**Background**

A hotel group wants to replace its night staff's errands with a self-driving delivery robot. The robot carries towels, snacks and parcels from reception to guest rooms, and uses the guest lifts on its way. It has two compartments, so that one trip serves two rooms. The group will order 3,000 a year and aims at a price of EUR 7,000 each.

**Goals**

- Each compartment takes a box 350 mm deep, 280 mm wide and 200 mm high, put straight in. The payload is 15 kg, all of it in either compartment.
- A guest can open only his or her own compartment, within 3 s. Doors stay inside the robot's outline.
- A closing door presses with at most 75 N. A 5 mm probe must not reach the door drives.
- It cruises at 0.8 m/s and stops from there within 0.5 m.
- It runs 8 hours on one charge, at 90 W on average from 24 V.
- It handles 10 degree ramps, 15 mm steps and 35 mm lift gaps, and stands on the ramp without power.
- One person without tools can push a dead robot out of a lift.
- Battery and wheels are serviced with the robot standing.

**Constraints**

- At most 470 mm wide, 560 mm long, 1,100 mm high and 60 kg empty.
- It turns on the spot within a 700 mm circle.
- It works indoors, on carpet and tile; IP20.
- A hand's push of 100 N anywhere on its sides must not foul moving parts.
- It must fit the installed charging docks. These have two sprung pins, 6 mm across with a 10 mm stroke, on the centre line at 102 and 128 mm above the floor, and carry 8 A. The robot may park 15 mm off centre.

# The design

**What the corridor, the ramp and the guest ask**

I size the drive at the limits: 60 kg plus 15 kg of cargo.

- Ramp: 75 × 9.81 × sin 10° = 128 N, so 128 × 0.086 / 2 = 5.5 N m on each 172 mm wheel. Carpet at 2 % adds 15 N, which makes 6.1 N m.
- Energy: 90 W × 8 h = 720 Wh, and the depth camera in the head, 2 W at its plug and about 3 W with the losses of two converters, takes 3 W × 8 h = 24 Wh more. Cells aged to 80 % must still hold these 744 Wh, which makes 744 / 0.8 = 930 Wh, or 39 Ah at 24 V.
- Guest: a door must move about 285 mm in 3 s, gently, without swinging out.

**Choices that shape the robot**

| Question | Chosen | Weighed | Why it loses |
|---|---|---|---|
| Place of the drive axle | middle, castor at each corner | axle at the rear castors' place | the front corners would sweep a circle of about 900 mm; the limit is 700 |
| Doors | sliding upright | hinged | a panel some 370 mm wide swings out over the guest's feet |
| Upper door's way | down | up | its top would reach 917 + 285 = 1,202 mm; the limit is 1,100 |
| Load on the tyres | rockers | sprung wheels on a fixed frame | spring force alone does not grow with cargo |
| Door drive | one motor and a cross shaft | a motor on each side | twice the motors, and they must be kept in step |
| Outer shells | injection moulded | thermoformed | bosses, ribs and sonar seats would be added by hand on 3,000 sets a year |

The price aim decides the last two.

**Two doors that cover for each other**

The upper door opens downward, in front of the lower door; the lower one opens upward, behind the upper one. When one bay is fully open, the other is covered. With both doors halfway, though, each bay would show a gap of over 100 mm, so the controller must shut one door before it opens the other.

The width adds up from the middle: half a bay 160 mm, liner and gap 6, steel frame 2, door gear 39, shell 3. That makes 210 mm, or 420 mm across.

**Moving a door with 38 N**

Each door hangs on two 2 mm steel brackets, which run on 12 mm profile rails. A worm gear motor gives 0.65 N m. On a 24-tooth, 3 mm pitch pulley (radius 11.46 mm) that is 57 N, and 100 rpm gives 120 mm/s. The drive current is limited so that the force is 38 N.

- Lifting: the upper door with brackets and carriages weighs about 1.7 kg, so 17 N.
- Pinching: the lower door closes downward. Its 1.1 kg adds 11 N to the drive's 38 N, so 49 N. The upper door opens downward with up to 55 N.
- Belts: 25 N in each run loads each pulley with 50 N from the side; whether the motor shaft bears this is to be tested.
- Rails: 38 N at the upper door's face acts about 250 mm ahead of the belts, which makes 9.5 N m. As a couple over half the 45.4 mm carriage that is about 420 N, against a rating of 3.72 kN.

The worm locks itself, so a door needs no brake. A hexagon socket on the motor lets it be wound by hand.

The brackets leave the tower through side slots. Two fixed bars fill each slot except for two 4 mm slits and one of 1 mm. Each bracket has 1 mm on either side.

**Keeping the drive wheels on the floor**

On each side, a swing arm and a castor carrier form one rocker. The drive wheel is 96 mm ahead of the pivot, and the rear castor's wheel trails 98 mm behind it. Driving forward, the tyre therefore takes 98 / 194 = 51 % of whatever the rocker carries. A spring adds to this: 23 mm × 3.7 N/mm = 85 N, acting 108 mm from the pivot, moves 85 × 108 / 194 = 47 N from castor to tyre. The arm swings 7 degrees each way, about 12 mm at the tyre.

The wheels are hub motors rated at 7 N m (18 peak), against 6.1 needed. Their spring-applied brakes hold 7 N m, against 5.5. At 1,000 degrees a second they reach 1.5 m/s. Both brakes together give 2 × 7 / 0.086 = 163 N, or 2.2 m/s² at 75 kg.

At a ramp's foot the bumper can hang 101 mm ahead of a castor's contact. The ramp rises about 17 mm there, under an edge 25 mm high.

**Steel low down, plastic outside**

| Pieces | Material | Process |
|---|---|---|
| Bottom plate, deck, girders | S235, 4 mm | laser, bent where needed, powder coated |
| Castor carriers, axle clamps | S355, 8 mm | laser; carriers bent |
| Swing arms | aluminium 6061-T6 | sawn, milled |
| Pivot shaft | 42CrMo4 | turned |
| Spring guides and cups | acetal | turned |
| Side frames | S235, 2 mm | laser, bent |
| Shelves, head plate | aluminium 5052-H32, 2 mm | laser, bent |
| Door brackets | steel DC01, 2 mm | laser, bent |
| Doors, tower shells, fascia, liners, sill, deck cover | ABS | injection moulded |
| Skirts, top cover | PC-ABS | injection moulded |
| Belt clamps | PA6-GF30 | injection moulded |
| Bumpers | EPDM | pressed in a mould |
| Slot bars; charging contacts | aluminium 6061-T6; brass C360 | sawn, drilled or tapped |

Bent sheet needs no tool of its own, and the folded edges give stiffness. The main covers have 3 mm walls, draft and thinner ribs, so that they leave the mould and don't sink. One swing arm serves both sides, which saves a second part.

**Bought parts, power and leads**

Hub motors, castors, rails, gear motors, belts, battery, computers, scanner, sonars, depth cameras, lift radio and screen are bought.

The pack feeds a 50 A fuse and a contactor. The stop button opens the contactor, which cuts wheels and doors and lets the brakes close. A separate 6 Wh supply can free both brakes by a switch at the rear: 6 Wh / 20 W = 18 minutes.

The doors carry no wires. Motor leads leave through the axles and have slack for the rocker. One trunk climbs behind the liners to the head. The depth camera there plugs into the display computer, which sends its picture down by Ethernet. Each skirt plugs itself in as it slides on.

**Building it and getting back in**

1. Each girder gets its buffer and captive spring at the bench. Both go on the bottom plate with the pivot shaft between them.
2. The rockers slide onto the shaft, complete with wheels.
3. Battery, deck, boards, deck cover and sill follow, then frames, shelves and door drives.
4. Fascia, liners, belts, doors and slot bars go on; shells, top cover and skirts close it.

Two level screws free each skirt, which opens the way to battery, scanner, wheels and castors. With the rear shell off and the lower door up, the lower liner is unscrewed, slides out and opens the way to fuses and boards.

**Check against the brief**

- Boxes: met. The lower opening is 223 mm high over its lip (209 mm at the back), the upper one 260 mm, against 200. Each bay is at least 305 mm wide and 397 mm deep behind its lip, against 280 and 350.
- Payload: 15 kg is the sizing load; to be tested in the upper bay.
- One bay at a time: to be tested, since it rests on the controller. Doors inside the outline: met; they slide upright, at least 6 mm behind the bumper's nose. Opening: 285 / 120 = 2.4 s at full speed, which leaves 0.6 s of the 3 s for unlocking, starting and stopping; to be tested.
- Closing force: 49 N calculated, to be tested.
- 5 mm probe: the slits are 4 mm, but the bars are held only at their ends. About 5 N sideways bends the inner bar by 1 mm, and the 3 mm outer bar yields sooner, so a pushed probe gets in: missed. Both bars must be thicker and of steel, sized for that push and tested; this takes some of the 50 mm of width still free.
- Cruising: met, up to 1.5 m/s. Stopping: 0.8² / (2 × 2.2) = 0.15 m plus reaction, to be tested.
- 8 hours at 90 W and 24 V: to be tested. The pack has 24 × 40 = 960 Wh, and 768 Wh when aged to 80 %, against 744 needed; at that point it is replaced. A pack of 30 Ah would hold just what the 90 W take, with no reserve for ageing. The 40 Ah are 56 lithium-ion cells of 5 Ah and 70 g. These weigh 3.9 kg, which leaves 1.6 kg of the pack's 5.5 kg for case and board.
- Ramp: missed in part. The motors and brakes suffice, and I estimate that a grip of 0.4 holds the loaded robot. But on 10 degrees, an emergency stop while it backs down, or cargo far back in the upper bay as it climbs, can rear the body onto its droop stops. On slopes the controller keeps to 0.5 m/s and 0.3 m/s². An emergency stop ignores that, so pivots and rear castors must move back until the loaded body stays down; how far has to be worked out within length and turning circle, and the grip worked out again, since it costs load on the tyres. The model that follows has neither this change nor the stronger slot bars nor a second release switch nor a soft lip on the upper door; all four must be in before it is released.
- 15 mm step: missed at a crawl; I expect it to need a run-up of 0.3 m/s, and more with the pivots further back, which loads the front castors. The controller must back off and take it, to be tested loaded. 35 mm gap: a castor sinks 4.3 mm; to be tested.
- Pushing a dead robot: missed when its rear faces the lift's wall, since the release switch is there; otherwise to be tested. A second one must be within reach from the front. Where it can sit without shading the scanner, and how its leads get there, has to be worked out.
- Service while standing: met for the battery, which is 150 mm wide and slides out to the rear between girders 185 mm apart; to be tested for the wheels, which must be unloaded first.
- Size: 420 × 502 × 1,000 mm over the bumpers, against 470 × 560 × 1,100. Turning circle: about 605 mm, against 700. The model keeps both limits, but thicker slot bars widen it and rear castors set further back lengthen it, so both must be checked again.
- Mass: 59 kg estimated, with about 0.7 kg of leads, to be weighed. Slot bars of steel add 0.7 kg even at their present size, so thicker ones need weight saved elsewhere.
- IP20: to be tested; the robot is open underneath. Carpet and tile: the motors have the torque for carpet at 2 %; that figure and the tyres' grip on tile are to be tested.
- 100 N push: five posts in each side shell bear on the frame; to be tested.
- Dock: met for position. The contacts lie at 102 and 128 mm, 5.5 mm behind the bumper's nose, within the pins' 10 mm stroke, and a pin may be 19.5 mm off centre, against 15. The 8 A run through plug poles and fuses of 10 A; how warm these get is to be tested.
- Price: not costed, which has to be done before release. The single door motors, common arms and moulded shells serve it; the second depth camera and the pack's reserve for ageing count against it.

Two more weak spots remain. The open upper door stands 55 mm above its bay's floor, so goods are lifted over it, and small things can drop into the 20 mm between door and fascia. A soft lip on that door's top edge must bridge the gap before release; it isn't in the model yet. The depth camera over the scanner watches the floor and doesn't see overhangs, so the tower could run into someone leaning into its way. A second one in the head therefore looks ahead, from 5 degrees above level to 35 below. From its 926 mm it covers 226 to 1,014 mm at a distance of 1 m, which is the tower's full height. At 0.5 m, though, it sees nothing below 576 mm, so the computer must remember what it saw from farther off; to be tested.

design.py (build123d, millimetres) builds the pieces and their assembly, and ends with product, the parts list, where each made piece names the folder of its shop programs. Part 1 of 5:

FILE: design.py
"""Two-bay hotel delivery robot."""

import functools
import math

from build123d import *


SIDES = (-1, 1)
CORNERS = [(sx, sy) for sy in SIDES for sx in SIDES]

# Skin. Shells and frames share the robot's origin, on the floor between the drive wheels.
WIDTH, DEPTH, HEIGHT, CORNER = 420, 490, 1000, 65
SIDE, END = WIDTH / 2, DEPTH / 2
WALL, SEAM = 3, 0.5
DRAFT = 0.6
LEAN = math.tan(math.radians(DRAFT))
COVE, ROOT = WALL / 2, WALL / 4  # inside radii where two walls meet, and at the foot of a rib
SHUT_OFF = 3  # the lean of an open edge along which cavity and core meet
SHUT_LEAN = math.tan(math.radians(SHUT_OFF))

# Base skirts, lights and bumper
SKIRT_LOW, SKIRT_HIGH, SKIRT_SIDE = 41, 218, 209.2
TUCK, TUCK_Z, SKIRT_EDGE = 4, 115, 5  # the skirt curves in below the lights
SKIRT_TOP_RIM, SKIRT_LOW_RIM = 14, 10.5
SKIRT_SEAM_Y = -70  # the slanted seam's upper end; its foot is at y = 0
SKIRT_SCREW_X, SKIRT_SCREW_Z = 40, 30.5  # two level screws, sunk in the bumper
HOOK_UNDER_X, HOOK_OVER_X, HOOK_Y, HOOK_WIDE = 66, 90, -217, 16  # tongues that clasp the deck's edge
LINK, LINK_X, LINK_Y, LINK_SCREWS = (30, 18), -130, -210, (42, 20)  # the blind-mate connector of a skirt: section, place, mating face, screws
LIGHT_Z, LIGHT_HIGH, LIGHT_FROM, LIGHT_TO, LIGHT_END = 170, 18, 82, 202, -185
LIGHT_BOARD, LIGHT_X, LIGHT_Y, LIGHT_SCREWS = (90, 44), 126, 228, 34
STOP_Z, STOP_CUP, STOP_DEEP, STOP_HOLE = 153, 48, 34, 22.3  # the head stands proud by its stroke
CREASE, CREASE_DEEP, CREASE_R = ((80, 176), (36, 104)), 1, 20  # the hollows that slant down from the lights' inner ends
SONAR_PITCH, SONAR_D, SONAR_DEEP = 26, 14, 12
SONAR_FRONT_Z, SONAR_Z, SONAR_SIDE_Y, SONAR_REAR_X = 191, 262, (-50, 50), (-145, 0, 145)
CONTACT, CONTACT_Z, CONTACT_SCREWS = (45, 12, 8), (102, 128), 28
SPACER, TERMINAL_T, WASHER_T = (6, 5), 0.8, 0.5  # the charging leads are clamped metal to metal
GUARD, GUARD_X, GUARD_SCREWS = (60, 28, 16), 108, 50  # the charging diode, inside the rear skirt
BUMPER_HIGH, BUMPER_OUT, BUMPER_R = 18, 6, 50  # its nose leads skin, doors and stop button, so that it touches first
BUMPER_BACK, BUMPER_SKIN = SKIRT_LOW_RIM - WALL, 2.5  # the face of the lip that backs it; the rubber in front of the tape
TAPE, TAPE_Z, TAPE_END_Y, TAPE_LEAD_X = (2, 5), 35.5, -212, -72  # inside its sheath the lead goes to one end; the resistor sits at the other

# Scanner slot and sill
COVER_TOP, COVER_WALL, COVER_IN = 212, 2.5, 6
NECK, NECK_R = (380, -50, 227), 50  # neck: width, front, rear
COVER_EAR, COVER_EAR_Y = 204.6, (-110, -20)  # they back the skirts' free ends
KEY_X, KEY_Z, KEY_D, KEY_FLATS, KEY_PAD = 48, 227, 12, 10.6, (24, 3.5)  # the key switch, deep in the slot at the rear
KEY_Y = NECK[2] + 0.2
RELEASE_X, RELEASE_D = -KEY_X, 6  # the brake release switch, beside it
HATCH, HATCH_R = (346, -34, 209), 15
SILL_Z, SILL_RIM, SILL_TOP = 238, 246, 262
SILL_SCREWS = [(sx * 179.5, y) for y in (10, 130) for sx in SIDES]
SILL_HOLE = 5  # for M4, in sill and deck cover: it takes up the mouldings' shrinkage between the screws
SILL_BOSS, SILL_BOSS_Z = (154, -158), 250
# The depth camera hangs inside the sill's ledge, 2 over the scanner's window, and watches the floor through the slot, from 8 to 48 degrees down.
DEPTH_CAMERA, DEPTH_CAMERA_Y, DEPTH_CAMERA_Z, DEPTH_TILT = (60, 24, 14), -216, 250, 28
DEPTH_CAMERA_SCREWS, DEPTH_CAMERA_EAR, DEPTH_LEAD = 72, -6, (16, -207)

# Bays, fascia and doors
BAY_WIDE, BAY_DEEP, BAY_R, BAY_DRAFT = 320, 409, 12, 1
LINER_GAP = 0.7  # round a liner's mouth
BAYS = {"lower": (284, 235), "upper": (577, 315)}  # floor, height
BAY_LIP = (8, 3, 12)  # foot, crest, height: it keeps sliding cargo off the doors
FASCIA_Y, FASCIA_X, FASCIA_TOP, SHOULDER_Y = -214, 168, 934, -186
SLOT_IN, SLOT_OUT, SLOT_LOW, SLOT_HIGH = 180, 198, 324, 892
SLIT, SLOT_BARS, SLOT_BAR_DEEP = 4, {"inner": 6, "outer": 3}, 14  # two black bars fill each slot but for a slit for each door's bracket
SLOT_BAR_X = {"inner": SLOT_IN + SLIT, "outer": SLOT_IN + 2 * SLIT + SLOT_BARS["inner"]}
SLOT_SCREWS, SLOT_RELIEF = [(SHOULDER_Y + 10, z) for z in (SLOT_LOW + 7, SLOT_HIGH - 7)], 25  # the brackets stop this far from the slot's ends
SHELL_FRONT, SHELL_REAR = -182, 184
DOOR_LOW, UPPER_DOOR_HIGH, LOWER_DOOR_HIGH, DOOR_EAR = 264, 368, 304, (26, 14)
LOWER_DOOR_X, LOWER_DOOR_Y, LOWER_DOOR_R = 187, -232, 48
UPPER_EDGE, LOWER_EDGE = -184, -188
DOOR_SEAT_Y, UPPER_BOSS_X, LOWER_BOSS_X = -196, 199.2, 174.5
UPPER_BOSS_Z, LOWER_BOSS_Z = (362, 466, 570), (362, 454, 545)
DOOR_RIB, DOOR_RIBS = (1.8, 15), range(-126, 127, 36)  # as deep as the rims, so that cargo slides over them
PANEL, PANEL_Z, PANEL_DEEP, PANEL_FADE = (260, 340), 730, 4, 120  # the sunk field in the rear shell; it runs out at its foot
VENT, VENT_X, VENT_Z = (14, 4), (-20, 0, 20), 886  # at the top of that field
LAMP, LAMP_Y = (100, 30), -60

# Top
RIM_FRONT, RIM_TILT, RIM_DROP, RIM_R = 945, 3, 23, 6
SCREEN_TILT, CROWN_X, CROWN_Y, CROWN_R = 7, 140, (-212, 116), 25
GLASS, SCREEN_BODY, SCREEN_Y = (250, 165, 2), (232, 147, 12), 18
GASKET, GASKET_FITTED = 3, 2  # foam, squeezed by a third
CAMERA_Y, CAMERA_D = -200, 14
# A second depth camera hangs in the top cover and looks ahead, from 5 degrees up to 35 down, through a notch over the upper door.
HEAD_CAMERA_Y, HEAD_CAMERA_Z, HEAD_TILT, HEAD_NOTCH = -228, 936, 15, (48, 932)  # notch: width, top
MIC_Y, MIC_CIRCLE = -125, 60
COVER_BOSSES = {-224: 938, 221: 961}  # y: the height of the head plate's tab
COVER_BOSS_X = 70

# Fixings of the shells
PILOT = {2.9: 2.3, 3.5: 2.8}  # thread-forming screws in plastic
CLEAR = {2.9: 3.4, 3: 3.4, 3.5: 4.2, 4: 4.5, 5: 5.5, 6: 6.6, 8: 9}  # ISO 273, medium
LUG_X, LUG_Y, LUG_Z = 183, 174, (330, 600, 850)
SHELL_TONGUE = (SHELL_FRONT + 10, SHELL_REAR - 10)
SHELL_RIBS, SHELL_RIB_DEEP = range(330, 851, 130), 8
SHELL_POSTS = [(-165, 290), (0, 290), (40, 605), (-165, 905), (-40, 905)]  # clear of the door brackets' way
CLINCH = {3: (4.2, 6.3, 1.5), 4: (5.4, 7.9, 2), 6: (8.7, 11, 4), 8: (10.5, 12.7, 5.5)}  # self-clinching nuts: hole, across, high
CLINCH_HOLE = {d: size[0] for d, size in CLINCH.items()}
CUP_X, LINER_BOSS_X, FASCIA_SCREW_X = 85, 40, 110

# Chassis
PLATE, PLATE_Z, DECK_Z = 4, 47, 200
PLATE_TOP, DECK_TOP = PLATE_Z + PLATE, DECK_Z + PLATE
SCANNER_Y, SCANNER_D = -165, 72

# Tower frame
FRAME_T, FRAME_X, FRAME_Y = 2, 168, (-181, LUG_Y)
SHELF_T, SHELF_Y, SHELF_REAR, SHELF_NOSE = 2, (FASCIA_Y + WALL, 208), 36, 150
SHELF_TOP = {name: floor - WALL for name, (floor, high) in BAYS.items()}
HEAD_TOP, REAR_SCREW_UP, FRONT_SCREW_DOWN, HEAD_SCREW_UP = 914, 24, 11, 12
FASCIA_SCREW_Z = [top - FRONT_SCREW_DOWN for top in SHELF_TOP.values()] + [HEAD_TOP + HEAD_SCREW_UP]
CUP_Z = [top + REAR_SCREW_UP for top in SHELF_TOP.values()] + [HEAD_TOP + HEAD_SCREW_UP]
SPEAKER, SPEAKER_X, SPEAKER_Z = 40, 32, 937

CASTOR_X, CASTOR_Y = 134, 172  # as far out as they can swivel inside the skirts
CASTOR_HIGH, CASTOR_D, CASTOR_TRAIL, CASTOR_HOLES = 100, 75, 22, (51.5, 61.5)  # 75 mm plate castor, M8
POST_D, POST_LONG, POST_THREAD = 16, DECK_Z - CASTOR_HIGH - PLATE, 18
GIRDER_X, GIRDER_MID, GIRDER_END, GIRDER_LIP, GIRDER_FOOT = 96.8, 120, 200, 120, 66  # outer face; half lengths below and above; reach of the flanges
GIRDER_SCREWS, GIRDER_FOOT_SCREWS = (110, (-190, -106, -10, 106, 190)), (79, (-112, -52, 8, 68))
# A ledge at each end carries a skirt's socket, and its ear backs the skirt's side. The front one also carries a castor; the rear one lies over the rocker.
LEDGE_Y, LEDGE_Z, LEDGE_X, LEDGE_EAR = [(132, 212), (132, GIRDER_END)], (CASTOR_HIGH, CASTOR_HIGH + 24), 172, (203.5, 24)
PLATE_SIDE, SPINE, NOSE_LOW, CHASSIS_END, DECK_SIDE = 85, 62, 24, 229, 192
MOUNT, MOUNT_SCREWS, SCANNER_HIGH, SCANNER_PCD = (108, 70, 6), (92, 44), 36, 50

# Drive wheels and suspension
TYRE_D, TYRE_WIDE, TRACK, HUB_D = 172, 45, 340, 132
AXLE_Z, AXLE_D, AXLE_FLATS, NIP = TYRE_D / 2, 16, 14, 0.5  # the flats stand proud of the arm by the nip
# On each side a swing arm and its castor carrier make a rocker: the drive wheel ahead of the pivot, the rear castor behind it.
# Sizes on an arm run from its pivot: y along the bar, z across it.
ARM, ARM_X, ARM_TILT, ARM_SWING = (38, 152, 25), 119, 31, 7  # width, length, height; degrees at rest and each way
ARM_AXLE = (108, AXLE_FLATS / 2 - NIP - ARM[2] / 2)
CLAMP_SCREWS, CLAMP = (20, 32), (38, 50, 8)  # the clamp bridges the nip, so its screws are tightened crosswise to 5 N m only
CARRIER_T, CARRIER_R, CARRIER_FOOT, CARRIER_SCREWS = 8, 15, (14, 78), (42, 68)
PIVOT_D, BUSH_D, BUSH_LONG, BUSH_FLANGE, END_PLAY = 15, 17, 17, (23, 1), 0.2  # 15 x 17 x 17 flanged bush in H7
JOURNAL_D, BUSH_CHAMFER = PIVOT_D - 0.025, 1  # the bush runs on 15 f7, and the chamfer of its seat clears the bend under its flange
PIVOT_SEAT, PIVOT_BAR, PIVOT_LUG, PIVOT_WASHER = 19, 20, 14, (8.4, 24, 2)  # the shaft in the girders and between them
PIVOT_HOLE, PIVOT_MIDDLE = PIVOT_SEAT + 0.03, 2 * (GIRDER_X - PLATE - 0.3)
JOURNAL = ARM[0] + 2 * (BUSH_FLANGE[1] + END_PLAY)  # from shoulder to washer: it alone sets an arm's end play, 0.3 to 0.6
PIVOT_LONG = round(2 * ARM_X + JOURNAL, 1)
SPRING_AT, SPRING_TAB, BUFFER_AT, BUFFER, DROOP_AT, DROOP_PIN, DROOP_STUD = ARM_AXLE[0], ((90, 154), 134), 141, (20, 25), 135, 10, (6, 10)
SPRING_OUTER, SPRING_WIRE, SPRING_COILS, SPRING_FREE, SPRING_FITTED = 28, 2.5, 6.5, 84, 61  # 3.7 N/mm, 85 N as fitted
# The spring is captive on the girder, between a guide and a cup on a shoulder screw. The cup follows the arm for the first 2 mm of droop only.
ROD, ROD_THREAD, ROD_WASHER, FOLLOW = (8, 50), (6, 11), (8.4, 24, 2), 2  # ISO 7379
SPRING_PILOT, CUP_SEAT, CUP_DOME, GUIDE = 22, 5, 60, (2, 24, 14, 3.5)  # guide: flange, length of its pilot; spigot across and long
# At a ramp's foot the rockers alone keep over 200 N on them. In a hard stop the springs run onto their screws' heads, which ends the nod at about 1 degree.

# Battery and electronics
SHEET = 3  # trays and carriers
BATTERY, BATTERY_FRONT = (150, 200, 125), -98
PAD, PAD_FITTED = (100, 30, 8), 5.5  # foam that presses the pack against its strap
BATTERY_Z, BATTERY_REAR = PLATE_TOP + SHEET, BATTERY_FRONT + BATTERY[1]
BATTERY_TOP = BATTERY_Z + BATTERY[2]
STRAP_WIDE, STRAP_SCREWS = 40, [(side * 10, BATTERY_REAR + 19) for side in SIDES]
STRAP_PLAY = 0.8  # round the strap's tip, in the carrier's slot
WALL_BACK = BATTERY_FRONT - PAD_FITTED
WALL_Y, WALL_HALF, WALL_SCREWS = WALL_BACK - SHEET, 45, [(side * 30, WALL_BACK - 18) for side in SIDES]  # the driver's carrier
WALL_TOE = WALL_SCREWS[0][1] - 8
DRIVER, DRIVER_Z, DRIVER_SCREWS = (150, 97, 31), 114, (141, 60)
COMPUTER, COMPUTER_AT, COMPUTER_SCREWS = (120, 110, 45), (0, 67), (100, 101)
CONTACTOR_AT, CONTACTOR_SCREWS, FUSE_AT, FUSE_SCREWS = (88, 150), 52, (123, 150), 56
FAN, FAN_AT, FAN_SCREWS = (60, 15), (-2, 172), 50  # 60 mm fan
STANDBY, STANDBY_AT, STANDBY_SCREWS = (72, 26, 30), (-98, 86), 62  # the brake release's own supply
GROMMET_HOLE, GROMMETS = 30, [(0, -14), (50, 148)]
BOARD_T, BOARD_HOLE, STANDOFF, BOARD_EDGE = 1.6, 3.2, 10, 4
BOARDS = {"power": ((100, 76), (-86, 160)), "motion": ((64, 96), (102, 22)), "door": ((64, 96), (-102, 22))}  # size, place on the deck
PLUGS = {  # where each keyed plug stands on its board
    "power": {"battery": (40, -4), "computer": (28, -31), "motion": (6, -31), "door": (-16, -31), "standby": (-34, -31), "head": (-34, 32), "radio": (-8, 33)},
    "motion": {"stop": (-27, -32), "front bumper": (-27, -21), "front sonar": (-27, -10), "front lights": (-27, 1), "driver": (-27, 12), "computer": (-27, 23), "fan": (-27, 33),
               "coil": (27, -32), "left sonars": (27, -20), "right sonars": (27, -6), "rear sonars": (27, 8), "rear lights": (27, 20), "rear bumper": (27, 31),
               "supply": (-10, 43), "battery": (10, 43), "door": (-10, -43), "lamp": (10, -43)},
    "door": {"supply": (0, 41), "bus": (0, -43), "lower motor": (-27, 20), "lower down": (-27, -8), "lower up": (-27, -22), "upper motor": (27, 20), "upper down": (27, -8), "upper up": (27, -22)},
    "light": {"in": (-9, -7), "out": (9, -15)},
}
PLUG_HIGH, INLET_PITCH = 6, 3.96  # a 24 V inlet has three poles: plus, an empty one, minus
DISPLAY_PC, DISPLAY_PC_AT = (130, 80, 24), (-75, 125)
RADIO, RADIO_AT = (110, 60, 24), (85, 125)
TRUNK_X, TRUNK_D = -128, 12

# Side frames
# Each foot runs the length of the hatch, and its rear screw stands in a gusseted heel, against the tower's nod at steps and lift gaps.
FOOT_Y, FOOT_X, FOOT_HEEL, FOOT_SCREWS, DOWEL_Y = (-28, 200), 139, 20, (152, (5, 185)), 60
FRAME_LOW, FRAME_TOP, FRAME_REAR_X = 258, 933, 192
SHELF_SIDE, SHELF_SCREW_Y, SHELF_SCREW_UP = 20, (-141, 45, 145), 11
SHELF_X = FRAME_X - FRAME_T
SHELF_WINDOWS = [((66, 138), (-30, 74)), ((32, 140), (114, 198))]  # over boards, contactor and fuses, on each side
LEVELS = [*SHELF_TOP.values(), HEAD_TOP]

# Door drives
DOORS = {"lower": -1, "upper": 1}  # the side on which each door's motor sits
RAIL_Y, RAIL_LONG, RAIL_PITCH, RAIL_LOW = {"lower": -155, "upper": -28}, {"lower": 310, "upper": 330}, 25, 507  # 12 mm profile rails
CARRIAGE, CARRIAGE_SCREWS = (45.4, 27, 13), 20  # long carriage, M3
DOOR_TRAVEL = {door: round(long - CARRIAGE[0], 1) for door, long in RAIL_LONG.items()}
CARRIAGE_Z, SEAT_X = RAIL_LOW + CARRIAGE[0] / 2, FRAME_X + CARRIAGE[2]
SHAFT_D, SHAFT_FLAT, SHAFT_Z, SHAFT_Y = 8, 7, 548, {door: y + 43 for door, y in RAIL_Y.items()}
BELT_PITCH, BELT_TEETH, BELT_WIDE, PULLEY_TEETH = 3, 260, 9, 24  # HTD 3M
PITCH_R = PULLEY_TEETH * BELT_PITCH / (2 * math.pi)
BELT_SPAN = (BELT_TEETH - PULLEY_TEETH) * BELT_PITCH / 2
IDLER_Z = SHAFT_Z + BELT_SPAN
PULLEY_X, PULLEY_FLANGE, PULLEY_FACE, PULLEY_HUB = FRAME_X + 1.5, 1.2, 10.3, 7.5
BELT_X = PULLEY_X + PULLEY_FLANGE + PULLEY_FACE / 2
SHAFT_END = PULLEY_X + 2 * PULLEY_FLANGE + PULLEY_FACE + PULLEY_HUB
GEARBOX, GEARBOX_END, GEARBOX_BACK, MOTOR_SCREWS = (58, 40, 33), 18, 15, [(y, z) for y in (-13, 35) for z in (-15, 15)]  # 58 x 40 worm gear motor, M4
COUPLING, COUPLING_X = (16, 25), SHELF_X - GEARBOX[2] - GEARBOX_BACK
CROSS_SHAFT, FLAT_LONG = round(COUPLING_X - 0.5 + SHAFT_END), 12
HOUSING, HOUSING_SCREWS, BEARING = (45, 10), 34, (8, 22, 7)  # bearing 608 in H7
GRIP_Z, GRIP_LONG, GRIP_SCREWS = SHAFT_Z + 39, 24, [(-19, -7), (-19, 7)]  # the belt clamps
SENSOR, SENSOR_SCREW, SENSOR_SEAT = (26, 10, 10), 9, 8  # size; its screw lies off its middle and is sunk
LEAD_SLOT, LEAD_Z, LEAD_CLIPS = (26, 6), (648, 790), (-5, 155)  # the sensors' leads pass to the frame's inner face, away from the belts
IDLER_BLOCK, JACK = (16, 24, 10), (11, 10)  # the jack screw, so far in from the frame and beside the idler, draws the belt to 25 N in each run (48 Hz when plucked); the idler's screw then locks it
WORM_OFFSET, WINDER = 7, 3  # the worm's end has a hexagon socket, to wind a door by hand from the rear
BRACKET_T, BRACKET_OUT, BRACKET_LOW = 2, SLOT_BAR_X["outer"] - SLIT + 1, SLOT_LOW + SLOT_RELIEF


# ---------------------------------------------------------------- shared features

def facing(axis, at):
    """A sketch plane square to x (drawn in y, z), y (drawn in x, z; its normal is -y) or z."""
    return {"x": Plane.YZ.offset(at), "y": Plane.XZ.offset(-at), "z": Plane.XY.offset(at)}[axis]


def block(xs, ys, zs):
    """A box between the given limits."""
    low, high = zip(*(sorted(limits) for limits in (xs, ys, zs)))
    return Solid.make_box(*(b - a for a, b in zip(low, high)), Plane(origin=low))


def span(us, vs, r=0):
    """A rectangle between the given limits, with corners of radius r."""
    (u0, u1), (v0, v1) = sorted(us), sorted(vs)
    face = Face.make_rect(u1 - u0, v1 - v0).moved(Pos((u0 + u1) / 2, (v0 + v1) / 2))
    return face.fillet_2d(r, face.vertices()) if r else face


def prism(plane, face, amount, taper=0):
    """The face, laid on the plane and extruded; a taper narrows it on the way."""
    way = plane.z_dir * math.copysign(1, amount)
    solid = Solid.extrude(plane * face, way * abs(amount))
    if taper:
        walls = [f for f in solid.faces() if abs(f.normal_at().dot(way)) < 0.5]
        solid = solid.draft(walls, Plane(origin=plane.origin, z_dir=way), taper)
    return solid


def pin(at, way, d, length, taper=0):
    """A cylinder from a point along a direction; a taper narrows it."""
    plane = Plane(origin=at, z_dir=way)
    if taper:
        return Solid.make_cone(d / 2, d / 2 - length * math.tan(math.radians(taper)), length, plane)
    return Solid.make_cylinder(d / 2, length, plane)


def polygon(*points):
    face = Face(Wire.make_polygon([(u, v, 0) for u, v in points]))
    return face if face.normal_at().Z > 0 else Face(Wire.make_polygon([(u, v, 0) for u, v in points[::-1]]))


def lying_in(plane, shape):
    """The shape's edges that lie in the plane."""
    return shape.edges().filter_by(lambda edge: all(abs(plane.to_local_coords(edge @ u).Z) < 0.001 for u in (0, 0.3, 0.6, 1)))


def roots(plane, shape):
    """The edges round the feet of the ribs, bosses and walls that stand free on the shape's largest face in the plane."""
    floor = shape.faces().filter_by(plane).filter_by(lambda face: abs(plane.to_local_coords(face.center()).Z) < 0.001).sort_by(SortBy.AREA)[-1]
    return ShapeList(edge for wire in floor.inner_wires() for edge in wire.edges())


def tower(inset=0):
    """The tower's outline as a tall prism."""
    return prism(facing("z", SILL_Z - 100), span((inset - SIDE, SIDE - inset), (inset - END, END - inset), CORNER - inset), HEIGHT)


RIM = Plane(Pos(0, 0, RIM_FRONT + END * math.tan(math.radians(RIM_TILT))) * Rot(RIM_TILT, 0, 0))
CROWN = Plane(Pos(0, 0, HEIGHT - CROWN_Y[1] * math.tan(math.radians(SCREEN_TILT))) * Rot(SCREEN_TILT, 0, 0))


def on_crown(x, y, sunk=0):
    """The place on the tilted top over x, y."""
    return CROWN.location * Pos(x, y / math.cos(math.radians(SCREEN_TILT)), -sunk)


def under_seam(rise=0):
    """All that lies below the sloping seam between top cover and shells."""
    return prism(RIM.offset(rise - RIM_DROP), span((-WIDTH, WIDTH), (-DEPTH, DEPTH)), -HEIGHT)


def bent(points, t, r=None):
    """The section of a bent sheet of thickness t along its middle line, with inside radius r."""
    r = r or t
    line = [Vector(*p) for p in points]
    ways = [(b - a).normalized() for a, b in zip(line, line[1:])]
    left, right, radii = [], [], []
    for p, before, after in zip(line, [ways[0], *ways], [*ways, ways[-1]]):
        across = Vector(0, 0, 1).cross(before + after) * (t / 2 / (1 + before.dot(after)))
        left.append(p + across)
        right.append(p - across)
        if abs(turn := before.cross(after).Z) > 1e-6:
            radii += [(p + across, r if turn > 0 else r + t), (p - across, r + t if turn > 0 else r)]
    face = polygon(*[(p.X, p.Y) for p in left + right[::-1]])
    for corner, radius in radii:
        face = face.fillet_2d(radius, [face.vertices().sort_by_distance(corner)[0]])
    return face


def flange(axis, run, points, t, r=None):
    """A bent strip that runs along x or y between two limits."""
    return prism(facing(axis, min(run) if axis == "x" else max(run)), bent(points, t, r), abs(run[1] - run[0]))


def holes(axis, at, spots, d, depth=20):
    """Round holes square to a sheet that lies at that coordinate."""
    plane = facing(axis, at)
    return [pin(plane.from_local_coords((u, v, -depth / 2)), plane.z_dir, d, depth) for u, v in spots]


def grid(centre, size):
    """The four corners of a hole pattern."""
    return [(centre[0] + sx * size[0] / 2, centre[1] + sy * size[1] / 2) for sx, sy in CORNERS]


def pair(centre, size):
    """Two opposite corners of a hole pattern."""
    return grid(centre, size)[::3]


def ring(centre, pcd, count, start=90):
    return [(centre[0] + pcd / 2 * math.cos(a), centre[1] + pcd / 2 * math.sin(a)) for a in (math.radians(start + 360 * k / count) for k in range(count))]


UP = (Align.CENTER, Align.CENTER, Align.MIN)
DOWN = (Align.CENTER, Align.CENTER, Align.MAX)


def boss(at, way, length, screw):
    """A screw boss that grows from its seat, at, back to the wall."""
    return pin(at, way, 2.1 * screw, length, -1)


def pilot(at, way, length, screw):
    return pin(at, way, PILOT[screw] + 0.1, length, 0.5)


def rib_section(thick, high, draft):
    """A rib that stands on v = 0, with its rounded foot and a strip of the wall under it."""
    half, foot = thick / 2, thick / 2 + 2 * ROOT
    side = [(foot, -1), (foot, 0), (half, 0), (half - high * math.tan(math.radians(draft)), high)]
    face = polygon(*side, *[(-u, v) for u, v in side[::-1]])
    return face.fillet_2d(ROOT, face.vertices().sort_by_distance((0, 0, 0))[:2])


def fork(root, reach):
    """A lug along u from u = root to reach, with a notch for an M4 screw at u = 0."""
    lug = polygon((root, -9), (reach, -8.5), (reach, 8.5), (root, 9))
    notch = polygon((0, -CLEAR[4] / 2), (2 * reach, -2.5), (2 * reach, 2.5), (0, CLEAR[4] / 2)) + Face(Wire.make_circle(CLEAR[4] / 2))
    return (lug - notch).face()


def sonar_seat(place, depth=SONAR_DEEP):
    """The boss and the holes for a sonar pair; the place lies on the skin, with z pointing out."""
    post = place * boss((0, 0, -depth), (0, 0, 1), depth - 2, 2.9)
    holes = [place * pin((x * SONAR_PITCH / 2, 0, -SONAR_DEEP), (0, 0, 1), SONAR_D + 0.2, 2 * SONAR_DEEP, 0.5) for x in SIDES]
    return post, [*holes, place * pilot((0, 0, -depth), (0, 0, 1), depth - WALL, 2.9)]


FRONT_SONAR = Pos(0, -END, SONAR_FRONT_Z) * Rot(90, 0, 0)
SIDE_SONARS = {side: [Pos(side * SIDE, y, SONAR_Z) * Rot(0, 0, 90 * side) * Rot(90, 0, 0) for y in SONAR_SIDE_Y] for side in SIDES}
REAR_SONARS = [Pos(x, END, SONAR_Z) * Rot(-90, 0, 0) for x in SONAR_REAR_X]
REAR_SONAR_SUNK = 2


# ---------------------------------------------------------------- base covers

def skirt_plan(inset, back=100):
    """The front skirt from above: it widens toward its open end, for draft."""
    front, side = inset - END, SKIRT_SIDE - inset
    face = polygon((-side - front * LEAN, front), (side + front * LEAN, front), (side + back * LEAN, back), (-side - back * LEAN, back))
    return face.fillet_2d(CORNER - inset, face.vertices().sort_by(Axis.Y)[:2])


@functools.cache
def skirt_body(inset=0):
    """The front skirt as a solid; the rear one is the same, turned round."""
    low, high, back = SKIRT_LOW + inset, SKIRT_HIGH - inset, 90
    with BuildPart(mode=Mode.PRIVATE) as body:
        loft([facing("z", z) * skirt_plan(inset + TUCK * (max(TUCK_Z - z, 0) / (TUCK_Z - SKIRT_LOW)) ** 2) for z in range(35, 236, 20)])
        add(prism(facing("x", -WIDTH), polygon((-DEPTH, low + DEPTH * LEAN), (back, low - back * LEAN), (back, high + back * LEAN), (-DEPTH, high - DEPTH * LEAN)), 2 * WIDTH), mode=Mode.INTERSECT)
        for face, r in zip(body.faces().filter_by(lambda f: abs(f.normal_at().Z) > 0.9).sort_by(Axis.Z), (WALL + 0.5, SKIRT_EDGE)):
            level = face.center().Z
            fillet([e for e in body.edges() if abs(e.center().Z - level) < 4 and e.center().Y < back - 1 and e.length > 20], r - inset)
    return body.part


def skirt_openings():
    return [prism(facing("z", TUCK_Z), skirt_plan(SKIRT_TOP_RIM), 200), prism(facing("z", TUCK_Z - 1), skirt_plan(SKIRT_LOW_RIM), -200)]


def past_skirt_seam(turn, gap=SEAM):
    """All that lies beyond a skirt's slanted edge; turn is 1 for the front skirt and -1 for the rear one."""
    lean = turn * SKIRT_SEAM_Y / (SKIRT_HIGH - SKIRT_LOW)
    return prism(facing("x", -WIDTH), polygon((-gap - 200 * lean, SKIRT_LOW - 200), (DEPTH, SKIRT_LOW - 200), (DEPTH, SKIRT_LOW + 400), (400 * lean - gap, SKIRT_LOW + 400)), 2 * WIDTH)


def light_window(grow=0, side=1):
    """The room of a corner light, seen from the front."""
    return prism(facing("y", LIGHT_END), span((side * (LIGHT_FROM - grow), side * (LIGHT_TO + grow)), (LIGHT_Z - LIGHT_HIGH / 2 - grow, LIGHT_Z + LIGHT_HIGH / 2 + grow), 7 + grow), 70, DRAFT)


def skirt_band(outer, inner):
    return (skirt_plan(outer, -1) - skirt_plan(inner)).face()


def under_skirt(above=0):
    """The layer in which the bumper lies, under the skirt's drafted lower edge."""
    low, top = SKIRT_LOW - BUMPER_HIGH, SKIRT_LOW + above
    return prism(facing("x", -WIDTH), polygon((-DEPTH, low + DEPTH * LEAN), (0, low), (0, top), (-DEPTH, top + DEPTH * LEAN)), 2 * WIDTH)


def skirt_hook(x, z, way):
    """A tongue that bears on the deck at that height, from above or below, with a lead-in at its tip."""
    section = [(2 - END, 0), (HOOK_Y - 3, 0.1), (HOOK_Y, 1.2), (HOOK_Y, WALL - 0.3), (2 - END, WALL)]
    side_view = prism(facing("x", x - HOOK_WIDE), polygon(*[(y, z + way * v) for y, v in section]), 2 * HOOK_WIDE)
    return side_view & prism(facing("y", -END), span((x - HOOK_WIDE / 2, x + HOOK_WIDE / 2), (z - 10, z + 10)), -END - HOOK_Y - 1, DRAFT)


def skirt_creases(grow=0):
    """Two shallow hollows that fade at both ends."""
    (x0, z0), (x1, z1) = CREASE
    half, y = math.dist(*CREASE) / 2, -END - CREASE_R
    with BuildPart(mode=Mode.PRIVATE) as spindle:
        with BuildSketch(Plane.XZ):
            with BuildLine():
                ThreePointArc((CREASE_R + grow, -half), (CREASE_R + CREASE_DEEP + grow, 0), (CREASE_R + grow, half))
                Polyline((CREASE_R + grow, half), (0, half), (0, -half), (CREASE_R + grow, -half))
            make_face()
        revolve()
    return [Plane((side * (x0 + x1) / 2, y, (z0 + z1) / 2), (0, -1, 0), (side * (x0 - x1), 0, z0 - z1)) * spindle.part for side in SIDES]


LINK_FOOT = LINK[1] / 2 + 1
LINK_Z = [z + PLATE + LINK_FOOT for z in LEDGE_Z]
TAPE_LEAD_Z = TAPE_Z + TAPE[1] / 2


def skirt_shell(turn):
    """What both skirts share: wall, rims, the bumper's lip, light windows, creases, hooks for the deck, and bosses for boards and plug."""
    with BuildPart(mode=Mode.PRIVATE) as skirt:
        add(skirt_body())
        add(prism(facing("z", 0), skirt_band(BUMPER_BACK, SKIRT_LOW_RIM + 1), TUCK_Z) & under_skirt(1))
        add([skirt_body(WALL), *skirt_openings()], mode=Mode.SUBTRACT)
        add(past_skirt_seam(turn), mode=Mode.SUBTRACT)
        add([light_window(0, side) for side in SIDES], mode=Mode.SUBTRACT)
        add(skirt_creases(), mode=Mode.SUBTRACT)
        add(holes("y", BUMPER_BACK - END, [(side * SKIRT_SCREW_X, SKIRT_SCREW_Z) for side in SIDES], CLEAR[4], 8), mode=Mode.SUBTRACT)
        add(holes("y", BUMPER_BACK - END, [(TAPE_LEAD_X, TAPE_LEAD_Z)], 5, 8), mode=Mode.SUBTRACT)
        for side in SIDES:
            add([skirt_hook(side * HOOK_UNDER_X, DECK_Z, -1), skirt_hook(side * HOOK_OVER_X, DECK_TOP, 1)])
            for z in (LIGHT_Z - LIGHT_SCREWS / 2, LIGHT_Z + LIGHT_SCREWS / 2):
                add(boss((side * LIGHT_X, -LIGHT_Y, z), (0, -1, 0), END - LIGHT_Y - 2, 2.9))
                add(pilot((side * LIGHT_X, -LIGHT_Y, z), (0, -1, 0), END - LIGHT_Y - WALL, 2.9), mode=Mode.SUBTRACT)
        for x, z in pair((LINK_X, LINK_Z[turn < 0]), (LINK_SCREWS[0], 0)):
            add(boss((x, -LIGHT_Y, z), (0, -1, 0), END - LIGHT_Y - 2, 2.9))
            add(pilot((x, -LIGHT_Y, z), (0, -1, 0), 12, 2.9), mode=Mode.SUBTRACT)
    return skirt.part


def stop_cup(grow=0, start=-1):
    """The cup in which the stop button stands."""
    cup = pin((0, STOP_DEEP + grow - END, STOP_Z), (0, -1, 0), STOP_CUP - 4 + 2 * grow, STOP_DEEP + grow - start, -3)
    return cup.fillet(COVE + grow, cup.edges().group_by(Axis.Y)[-1])


def make_front_skirt():
    post, holes = sonar_seat(FRONT_SONAR)
    with BuildPart() as skirt:
        add(skirt_shell(1))
        add([post, stop_cup(WALL, 2)])
        fillet(skirt.edges(Select.NEW).sort_by(SortBy.LENGTH)[-1], COVE)
        add([stop_cup(), *holes], mode=Mode.SUBTRACT)
        add(pin((0, -END, STOP_Z), (0, 1, 0), STOP_HOLE, 2 * STOP_DEEP), mode=Mode.SUBTRACT)
    return skirt.part


def contact_pocket(z, grow=0, start=-1):
    long, high, thick = CONTACT
    floor = thick - 0.5 + grow
    return prism(facing("y", floor - END), span((-long / 2 - 0.5 - grow, long / 2 + 0.5 + grow), (z - high / 2 - 0.5 - grow, z + high / 2 + 0.5 + grow), 1 + grow), floor - start, -1)


def make_rear_skirt():
    """Built facing -y like the front one, and turned round on the robot."""
    with BuildPart() as skirt:
        add(skirt_shell(-1))
        add([contact_pocket(z, WALL, 2) for z in CONTACT_Z])
        add([contact_pocket(z) for z in CONTACT_Z], mode=Mode.SUBTRACT)
        with BuildSketch(facing("y", -LIGHT_Y)):
            with Locations(*[(x * CONTACT_SCREWS / 2, z) for x in SIDES for z in CONTACT_Z]):
                Circle(CLEAR[3] / 2)
            with Locations(*[(0, z) for z in CONTACT_Z]):  # the terminals' spacers pass through these
                Circle(SPACER[0] / 2 + 0.5)
        extrude(amount=20, mode=Mode.SUBTRACT)
        for x, z in pair((GUARD_X, CONTACT_Z[1]), (GUARD_SCREWS, 0)):
            add(boss((x, -LIGHT_Y, z), (0, -1, 0), END - LIGHT_Y - 2, 2.9))
            add(pilot((x, -LIGHT_Y, z), (0, -1, 0), END - LIGHT_Y - WALL, 2.9), mode=Mode.SUBTRACT)
    return skirt.part


def skirt_skin(inset):
    return prism(facing("z", TUCK_Z), skirt_plan(inset), 100)


def make_light_lens():
    """Flush in its window; the flange lies inside the skirt, and the light board presses on the four pegs."""
    with BuildPart() as lens:
        add(skirt_skin(0.05) & light_window(-0.2))
        add(skirt_skin(WALL + 0.05) & light_window(2))
        add(skirt_skin(WALL + 1.6), mode=Mode.SUBTRACT)
        add(skirt_skin(2.5) & light_window(-2.5), mode=Mode.SUBTRACT)
        for z in SIDES:
            for x in (LIGHT_X - 30, LIGHT_X + 15):
                add(pin((x, WALL + 1 - END, LIGHT_Z + z * (LIGHT_HIGH / 2 - 0.2)), (0, 1, 0), 3, END - WALL - 1 - LIGHT_Y, 1))
    return lens.part


def bumper_plan(inset=0):
    """Proud of the skin in front and round the corners; flush with the skirt's lower edge along the sides."""
    front, side = inset - END - BUMPER_OUT, SKIRT_SIDE - TUCK - inset
    face = polygon((-side - front * LEAN, front), (side + front * LEAN, front), (side, -1), (-side, -1))
    return face.fillet_2d(BUMPER_R - inset, face.vertices().sort_by(Axis.Y)[:2])


def tape_band(low, high, play=0, past=0):
    """The room of the contact tape, just behind the bumper's nose."""
    band = (bumper_plan(BUMPER_SKIN + play) - bumper_plan(BUMPER_SKIN + TAPE[0] - play)) & span((-WIDTH, WIDTH), (-DEPTH, TAPE_END_Y + past))
    return prism(facing("z", low), band.face(), high - low)


def bumper_hollows():
    """Open from below: the tape's groove, the notch for its lead, and the notches for the skirt's screws."""
    def notch(x, z, half, front):
        return prism(facing("z", z + half), span((x - half, x + half), (front, BUMPER_BACK - END + 1)), -z - half, -SHUT_OFF)

    notches = [notch(side * SKIRT_SCREW_X, SKIRT_SCREW_Z, 4.5, -DEPTH) for side in SIDES]
    lead = notch(TAPE_LEAD_X, TAPE_LEAD_Z, 2, BUMPER_SKIN + 1.5 - END - BUMPER_OUT)
    return [tape_band(0, TAPE_Z + TAPE[1], past=1), lead, *notches]


def make_bumper():
    """A U-shaped rubber strip, bonded to the face of a skirt's lip. Its nose is a flap that presses the contact tape on the solid rubber behind."""
    with BuildPart() as bumper:
        add(prism(facing("z", 0), bumper_plan(), TUCK_Z) & under_skirt())
        fillet([e for e in bumper.edges() if e.center().Z > SKIRT_LOW and e.center().Y < -2], 2)
        add(prism(facing("z", 0), skirt_plan(BUMPER_BACK), TUCK_Z), mode=Mode.SUBTRACT)
        add(bumper_hollows(), mode=Mode.SUBTRACT)
    return bumper.part


def neck_plan(inset=0):
    wide, front, rear = NECK
    return span((inset - wide / 2, wide / 2 - inset), (front + inset, rear - inset), NECK_R - inset)


def hatch():
    wide, front, rear = HATCH
    return prism(facing("z", DECK_Z), span((-wide / 2, wide / 2), (front, rear), HATCH_R), SILL_TOP - DECK_Z)


def make_deck_cover():
    """The floor of the scanner slot, with the neck that hides the electronics bay."""
    under = COVER_TOP - COVER_WALL
    with BuildPart() as cover:
        with BuildSketch(facing("z", under)):
            RectangleRounded(2 * (SKIRT_SIDE - 2 - COVER_IN), DEPTH - 2 * COVER_IN, CORNER - COVER_IN)
            add(span((-COVER_EAR, COVER_EAR), COVER_EAR_Y, 3))
        extrude(amount=COVER_WALL)
        add(prism(facing("z", COVER_TOP), neck_plan(), SILL_Z - COVER_TOP, 1))
        add(prism(facing("z", COVER_TOP), neck_plan(WALL), SILL_Z - COVER_TOP, -1), mode=Mode.SUBTRACT)
        fillet(lying_in(facing("z", COVER_TOP), cover).filter_by(lambda edge: (facing("z", COVER_TOP) * neck_plan(-1)).is_inside(edge @ 0.5)), COVE)
        add([block((x - KEY_PAD[0] / 2, x + KEY_PAD[0] / 2), (KEY_Y - KEY_PAD[1], KEY_Y), (COVER_TOP, SILL_Z)) for x in (KEY_X, RELEASE_X)])
        with BuildSketch(facing("y", KEY_Y)):  # a notch that grips the key switch's flats, and one for the release switch
            with Locations((KEY_X, KEY_Z + 10)):
                SlotCenterToCenter(20, KEY_D + 0.2, rotation=90)
                Rectangle(KEY_FLATS + 0.2, 40, mode=Mode.INTERSECT)
            with Locations((RELEASE_X, KEY_Z + 10)):
                SlotCenterToCenter(20, RELEASE_D + 0.2, rotation=90)
        extrude(amount=KEY_PAD[1], mode=Mode.SUBTRACT)
        add(pin((0, SCANNER_Y, under), (0, 0, -1), SCANNER_D + 7, under - DECK_TOP, 1))  # rests on the deck
        for x, y in SILL_SCREWS:
            add([pin((x, y, COVER_TOP), (0, 0, 1), 10, SILL_Z - COVER_TOP, 1), pin((x, y, under), (0, 0, -1), 10, under - DECK_TOP, 1)])
        fillet(roots(facing("z", under), cover), COVER_WALL / 2)
        fillet(lying_in(facing("z", COVER_TOP), cover).filter_by(lambda edge: edge.is_closed), ROOT)
        add([pin((x, y, DECK_TOP), (0, 0, 1), SILL_HOLE, SILL_Z - DECK_TOP, -DRAFT) for x, y in SILL_SCREWS], mode=Mode.SUBTRACT)
        add([hatch(), pin((0, SCANNER_Y, DECK_Z), (0, 0, 1), SCANNER_D + 2, 20, 1)], mode=Mode.SUBTRACT)
    return cover.part


def tower_plan(inset=0):
    return span((inset - SIDE, SIDE - inset), (inset - END, END - inset), CORNER - inset)


def sill_groove(grow=0):
    """Cores the sill's front ledge from below."""
    inset, back = WALL - grow, SHELL_FRONT - SEAM - WALL + grow
    plan = tower_plan(inset) & span((-WIDTH, WIDTH), (-DEPTH, back))
    plan -= span((grow - FASCIA_X, FASCIA_X - grow), (FASCIA_Y - 1 + grow, 0))
    groove = prism(facing("z", SILL_Z), plan.face(), SILL_TOP - SILL_Z - inset, 1)
    corners = groove.edges().filter_by(lambda edge: abs((edge % 0.5).Z) > 0.9 and edge.center().Y > FASCIA_Y - WALL)
    groove = groove.fillet(COVE + 0.5 + grow, corners)
    return groove.fillet(COVE + grow, groove.edges().group_by(Axis.Z)[-1])


DEPTH_CAMERA_SPOTS = [(side * DEPTH_CAMERA_SCREWS / 2, DEPTH_CAMERA_Y + DEPTH_CAMERA_EAR) for side in SIDES]
HEAD_CAMERA_SPOTS = [(side * DEPTH_CAMERA_SCREWS / 2, HEAD_CAMERA_Y + DEPTH_CAMERA_EAR) for side in SIDES]


def camera_bay(grow=0):
    """Widens the groove toward the rear, for the depth camera."""
    side, rear = DEPTH_CAMERA[0] / 2 + 2 + grow, DEPTH_CAMERA_Y + DEPTH_CAMERA[1] / 2 + 2 + grow
    return prism(facing("z", SILL_Z), span((-side, side), (FASCIA_Y - 2 - 4 * (grow < WALL), rear), 1), DEPTH_CAMERA_Z + 1 + grow - SILL_Z, 1)


def make_sill():
    """The tower's floor: the ceiling of the scanner slot, with a hollow ledge under the doors that houses the depth camera."""
    floor, back = SILL_Z + WALL, SHELL_FRONT - SEAM
    with BuildPart() as sill:
        add(prism(facing("z", SILL_Z), tower_plan(), SILL_TOP - SILL_Z, 1))
        fillet(sill.edges().group_by(Axis.Z)[-1], 4)
        add(prism(facing("z", SILL_RIM), span((-WIDTH, WIDTH), (back, DEPTH)), 30, -1), mode=Mode.SUBTRACT)
        pocket = (tower_plan(WALL) & span((-WIDTH, WIDTH), (back + 0.3, DEPTH))) + span((WALL - FASCIA_X, FASCIA_X - WALL), (FASCIA_Y + 2, 0))
        pocket = pocket.face().fillet_2d(COVE + 0.5, pocket.vertices().filter_by(lambda v: abs(v.X) < FASCIA_X and v.Y < 0))
        add(prism(facing("z", floor), pocket, 30, -1), mode=Mode.SUBTRACT)
        add(camera_bay(WALL))
        fillet(lying_in(facing("z", floor), sill), COVE)
        add([sill_groove(), camera_bay(), hatch()], mode=Mode.SUBTRACT)
        add(prism(facing("z", DEPTH_CAMERA_Z), span((DEPTH_LEAD[0] - 7, DEPTH_LEAD[0] + 7), (DEPTH_LEAD[1] - 4, DEPTH_LEAD[1] + 4), 2), 2 * WALL, -1), mode=Mode.SUBTRACT)  # for the camera's plug
        for x, y in DEPTH_CAMERA_SPOTS:
            add(boss((x, y, DEPTH_CAMERA_Z), (0, 0, 1), SILL_TOP - DEPTH_CAMERA_Z - 2, 2.9))
            add(pilot((x, y, DEPTH_CAMERA_Z), (0, 0, 1), SILL_TOP - DEPTH_CAMERA_Z - WALL, 2.9), mode=Mode.SUBTRACT)
        for side in SIDES:
            seat = (side * SILL_BOSS[0], SILL_BOSS[1], SILL_BOSS_Z)
            add(boss(seat, (0, 0, -1), SILL_BOSS_Z - floor, 3.5))
            rib = Pos(seat[0], 0, floor) * prism(facing("y", NECK[1]), rib_section(1.9, SILL_BOSS_Z - floor - 1, 1), NECK[1] - FASCIA_Y - 1)  # carries the ledge back to the neck
            add(rib & prism(facing("z", SILL_Z), span((-SIDE, SIDE), (-END, NECK[1])), SILL_TOP - SILL_Z, 1))
            add(pilot(seat, (0, 0, -1), SILL_BOSS_Z - floor + 0.5, 3.5), mode=Mode.SUBTRACT)
        with BuildSketch(facing("z", SILL_Z)):
            with Locations(*SILL_SCREWS):
                Circle(SILL_HOLE / 2)
        extrude(amount=WALL, mode=Mode.SUBTRACT)
    return sill.part

# ---------------------------------------------------------------- tower shells

def side_shell(side):
    """Its tongues lie behind the sill's rim and the top cover; five posts bear on the frame when it is pushed in."""
    low, inner = SILL_RIM + SEAM, SIDE - WALL
    with BuildPart(mode=Mode.PRIVATE) as shell:
        with BuildSketch(facing("z", low)) as section:
            add(tower_plan() - tower_plan(WALL))
            add(span((inner - 10, SIDE + 1), (SHELL_FRONT + 2, SHELL_REAR)), mode=Mode.INTERSECT)
            add(polygon((SLOT_OUT, SHELL_FRONT), (SIDE - 1.5, SHELL_FRONT + 0.2), (SIDE, SHELL_FRONT + 1.7), (SIDE, SHELL_FRONT + WALL + 1), (inner, SHELL_FRONT + WALL + 0.2), (SLOT_OUT, SHELL_FRONT + WALL)))
            fillet(section.vertices().sort_by_distance((inner, SHELL_FRONT + WALL, 0))[0], COVE)
        extrude(amount=HEIGHT - low)
        add(under_seam(-SEAM), mode=Mode.INTERSECT)
        run = SHELL_TONGUE
        for place, way in ((Pos(0, 0, low), -1), (RIM.offset(-RIM_DROP - SEAM).location, 1)):
            tongue = polygon(*[(inner + u, way * v) for u, v in ((-1, 4), (-3, 4), (-3, -1.5), (1, -4), (1, 0), (-1, 0))])
            tongue = tongue.fillet_2d(ROOT, [tongue.vertices().sort_by_distance((inner - 1, 0, 0))[0]])
            add(place * prism(facing("y", run[1]), tongue, run[1] - run[0]))
        fillet(shell.edges().filter_by(lambda edge: abs(edge.length - (run[1] - run[0])) < 0.1 and abs(edge.center().X - inner) < 0.01), COVE)
        for z in LUG_Z:
            add(Pos(LUG_X, LUG_Y, z) * Rot(90, 0, 0) * Rot(0, 0, 180) * prism(Plane.XY, fork(LUG_X - inner - 1, 7), -WALL))
        for z in SHELL_RIBS:
            add(prism(facing("x", inner), span((SHELL_FRONT + 12, LUG_Y - 12), (z - 0.9, z + 0.9)), -SHELL_RIB_DEEP, 1))
        cross = (span((-7, 7), (-0.95, 0.95)) + span((-0.95, 0.95), (-7, 7))).face()
        post = prism(facing("x", inner), cross, FRAME_X + 0.3 - inner, DRAFT)
        post = post.fillet(ROOT, post.edges().sort_by_distance(post.center())[:4])
        add([Pos(0, y, z) * post for y, z in SHELL_POSTS])
        fillet(roots(facing("x", inner), shell), ROOT)
        for place in SIDE_SONARS[1]:
            post, holes = sonar_seat(place)
            add(post)
            add(holes, mode=Mode.SUBTRACT)
    return shell.part if side > 0 else shell.part.mirror(Plane.YZ)


def make_right_shell():
    return side_shell(1)


def make_left_shell():
    return side_shell(-1)


def panel_field(grow=0, start=-1):
    (wide, high), floor = PANEL, END - PANEL_DEEP - grow
    foot = PANEL_Z - high / 2
    field = prism(facing("y", floor), span((-wide / 2 - grow / 2, wide / 2 + grow / 2), (foot - 20, PANEL_Z + high / 2 + grow / 2), 10 + grow / 2), start - PANEL_DEEP - grow, -40)
    field = field.fillet(COVE + grow, field.edges().group_by(Axis.Y)[0])
    if grow == WALL:  # its back blends into the shell's inner face
        field += block((-wide / 2 - 8, wide / 2 + 8), (END - WALL, END - start), (foot - 30, foot + high + 8))
        field = field.fillet(COVE, roots(facing("y", END - WALL), field))
    slope = polygon((floor - PANEL_DEEP, foot + 2 * PANEL_FADE), (floor - PANEL_DEEP, foot - PANEL_FADE), (floor + 2 * PANEL_DEEP, foot - PANEL_FADE))
    return field - prism(facing("x", -WIDTH), slope, 2 * WIDTH)


def screw_cups(grow=0, start=-1):
    """The wells in which the rear shell's screws lie."""
    floor = SHELF_Y[1] + 2.5 - grow
    cup = pin((0, floor, 0), (0, 1, 0), 9.5 + 2 * grow, END - start - floor, -1)
    cup = cup.fillet(ROOT, cup.edges().group_by(Axis.Y)[0]) if grow == 0 else cup  # its back lies flat on the shelf
    return [Pos(side * CUP_X, 0, z) * cup for side in SIDES for z in CUP_Z]


def rear_shell_limits(inset=0):
    low = SILL_RIM + SEAM + inset
    return prism(facing("x", -WIDTH), polygon((0, low - SHELL_REAR * LEAN), (DEPTH, low + (DEPTH - SHELL_REAR) * LEAN), (DEPTH, HEIGHT), (0, HEIGHT)), 2 * WIDTH) & under_seam(-SEAM - inset)


def make_rear_shell():
    with BuildPart() as shell:
        add(tower() - tower(WALL))
        add(rear_shell_limits() & block((-WIDTH, WIDTH), (SHELL_REAR + SEAM, DEPTH), (0, HEIGHT)), mode=Mode.INTERSECT)
        add([panel_field(WALL, 2), *screw_cups(2.5, 2)])
        fillet(shell.edges(Select.NEW).filter_by(lambda edge: edge.is_closed), COVE)
        add([panel_field(), *screw_cups()], mode=Mode.SUBTRACT)
        for place in REAR_SONARS:
            post, holes = sonar_seat(place, SONAR_DEEP + REAR_SONAR_SUNK)
            add(post)
            add(holes, mode=Mode.SUBTRACT)
        with BuildSketch(facing("y", END + 1)):
            with Locations(*[(side * CUP_X, z) for side in SIDES for z in CUP_Z]):
                Circle(CLEAR[4] / 2)
            with Locations((0, RIM.from_local_coords((0, END, -RIM_DROP)).Z - 1)):  # the sound leaves through the widened seam
                SlotOverall(2 * SPEAKER_X + SPEAKER, 3)
            with Locations(*[(x, VENT_Z) for x in VENT_X]):
                SlotOverall(*VENT)
        extrude(amount=END + 1 - SHELF_Y[1], mode=Mode.SUBTRACT)
    return shell.part


def fascia_plan(inset=0, back=SHOULDER_Y + WALL, draft=1):
    """The part of the fascia that stands out between the slots."""
    x, front = FASCIA_X - inset, FASCIA_Y + inset
    x -= (SHOULDER_Y - FASCIA_Y) / 2 * math.tan(math.radians(draft - 1))  # more draft leans a side about its middle
    wider = (back - front) * math.tan(math.radians(draft))
    face = polygon((-x, front), (x, front), (x + wider, back), (-x - wider, back))
    return face.fillet_2d(4.5 - inset, face.vertices().sort_by(Axis.Y)[:2])


def fascia_limits(inset=0):
    return prism(facing("y", SHOULDER_Y + WALL), span((-SIDE, SIDE), (SILL_TOP + inset, FASCIA_TOP - inset)), 40, DRAFT)


def make_fascia():
    """Holds the mouths of both liners, which slide out through it; the door slots, with their bars, lie between its shoulders and the side shells."""
    rim = WALL + LINER_GAP
    with BuildPart() as fascia:
        add(prism(facing("z", SILL_Z), fascia_plan(), HEIGHT))
        with BuildSketch(facing("y", SHOULDER_Y + WALL)):
            add(span((SEAM - SLOT_OUT, SLOT_OUT - SEAM), (SILL_Z, HEIGHT)))
            for side in SIDES:
                add(span((side * SLOT_IN, side * SIDE), (SLOT_LOW, SLOT_HIGH), 3), mode=Mode.SUBTRACT)
        extrude(amount=WALL)
        add(prism(facing("z", SILL_Z), fascia_plan(WALL, 0, SHUT_OFF), HEIGHT), mode=Mode.SUBTRACT)
        add(fascia_limits(), mode=Mode.INTERSECT)
        fillet(lying_in(facing("y", SHOULDER_Y), fascia).sort_by(SortBy.LENGTH)[-2:], COVE)
        with BuildSketch(facing("y", FASCIA_Y)):
            for floor, high in BAYS.values():
                add(span((-BAY_WIDE / 2 - rim, BAY_WIDE / 2 + rim), (floor - rim, floor + high + rim), BAY_R + rim))
            with Locations(*[(side * FASCIA_SCREW_X, z) for side in SIDES for z in FASCIA_SCREW_Z]):
                Circle(CLEAR[4] / 2)
        extrude(amount=-2 * WALL, mode=Mode.SUBTRACT)
    return fascia.part


SPRUE, SPRUE_LONG = 5, 11


def liner_place(bay):
    """A liner is tipped by its draft, so that its floor lies level on the shelf."""
    return Pos(0, FASCIA_Y, SHELF_TOP[bay] + (BAYS[bay][1] / 2 + WALL) * math.cos(math.radians(BAY_DRAFT))) * Rot(-BAY_DRAFT, 0, 0)


def liner_body(bay, wall):
    """The bay's room, grown by wall; the mouth is at y = 0."""
    wide, high = BAY_WIDE / 2 + wall, BAYS[bay][1] / 2 + wall
    lead = 10
    extra = lead * math.tan(math.radians(BAY_DRAFT))
    tub = prism(facing("y", -lead), span((-wide - extra, wide + extra), (-high - extra, high + extra), BAY_R + wall + extra), -(lead + BAY_DEEP + wall), BAY_DRAFT)
    return tub.fillet(4 + wall, tub.edges().group_by(Axis.Y)[-1])


def liner_seats(bay):
    """Where the liner's bosses meet the shelf's rear flange."""
    return [(liner_place(bay).inverse() * Pos(side * LINER_BOSS_X, SHELF_Y[1] - SHELF_T, SHELF_TOP[bay] + REAR_SCREW_UP)).position for side in SIDES]


def on_ceiling():
    """The place of the lamp on top of the upper liner."""
    return Pos(0, 0, BAYS["upper"][1] / 2 + WALL) * Rot(-BAY_DRAFT, 0, 0) * Pos(0, LAMP_Y - FASCIA_Y, 0)


def liner(bay):
    with BuildPart(mode=Mode.PRIVATE) as tub:
        add(liner_body(bay, WALL))
        for seat in liner_seats(bay):
            add(boss(seat, (0, -1, 0), seat.Y - BAY_DEEP - 1, 3.5))
            add(pilot(seat, (0, -1, 0), seat.Y - BAY_DEEP - WALL + 0.5, 3.5), mode=Mode.SUBTRACT)
        add(liner_body(bay, 0), mode=Mode.SUBTRACT)
        add(liner_place(bay).inverse() * block((-WIDTH, WIDTH), (FASCIA_Y, SHELF_Y[1] - SHELF_T), (0, HEIGHT)), mode=Mode.INTERSECT)
        add(pin((0, BAY_DEEP + 1, 0), (0, 1, 0), SPRUE, SPRUE_LONG, 1.5))  # stub of the sprue
    return tub.part


def make_lower_liner():
    return liner("lower")


def lamp_window(high=20):
    return prism(facing("z", BAYS["upper"][1] / 2 - 5), span((-LAMP[0] / 2, LAMP[0] / 2), (LAMP_Y - FASCIA_Y - LAMP[1] / 2, LAMP_Y - FASCIA_Y + LAMP[1] / 2), 5), high, -3)


def make_upper_liner():
    with BuildPart() as tub:
        add(liner("upper"))
        add(lamp_window(), mode=Mode.SUBTRACT)
    return tub.part


LIP_LONG = BAY_WIDE - 2 * BAY_R - 2


def lip_section():
    foot, crest, high = BAY_LIP
    return [(0, 0), (foot, 0), (foot, high), (foot - crest, high)]


def make_bay_lip():
    """A length of profile across a bay's mouth: it slopes toward the front and stands square to the cargo."""
    with BuildPart() as lip:
        with BuildSketch(Plane.YZ):
            add(polygon(*lip_section()))
        extrude(amount=LIP_LONG / 2, both=True)
    return lip.part


def make_lamp_diffuser():
    with BuildPart() as diffuser:
        with BuildSketch():
            RectangleRounded(LAMP[0] + 20, LAMP[1] + 20, 6)
        extrude(amount=2)
    return diffuser.part


# ---------------------------------------------------------------- doors

def upper_door_outline(inset=0, rise=0):
    """The upper door from the front; its top corners drop toward the sides."""
    low, top, (ear, drop) = DOOR_LOW + rise + inset, DOOR_LOW + rise + UPPER_DOOR_HIGH - inset, DOOR_EAR
    half = [(SIDE + 6, low), (SIDE + 6, top - drop - 6 * drop / ear), (SIDE - ear, top)]
    face = polygon(*half, *[(-x, z) for x, z in half[::-1]])
    return face.fillet_2d(30 - inset, face.vertices().sort_by(Axis.Y)[-2:])


def lower_door_plan(inset=0):
    return span((inset - LOWER_DOOR_X, LOWER_DOOR_X - inset), (LOWER_DOOR_Y + inset, 0), LOWER_DOOR_R - inset)


@functools.cache
def door_body(door, inset=0, past=0):
    """A door as a solid, inset by a wall; past lengthens it behind its edge."""
    if door == "upper":
        plan, outline, edge = tower_plan(inset), upper_door_outline(inset), UPPER_EDGE
    else:
        plan, outline, edge = lower_door_plan(inset), span((-SIDE, SIDE), (DOOR_LOW + inset, DOOR_LOW + LOWER_DOOR_HIGH - inset)), LOWER_EDGE
    return (prism(facing("z", 0), plan, HEIGHT) & prism(facing("y", edge + past), outline, 80, DRAFT)).solid()
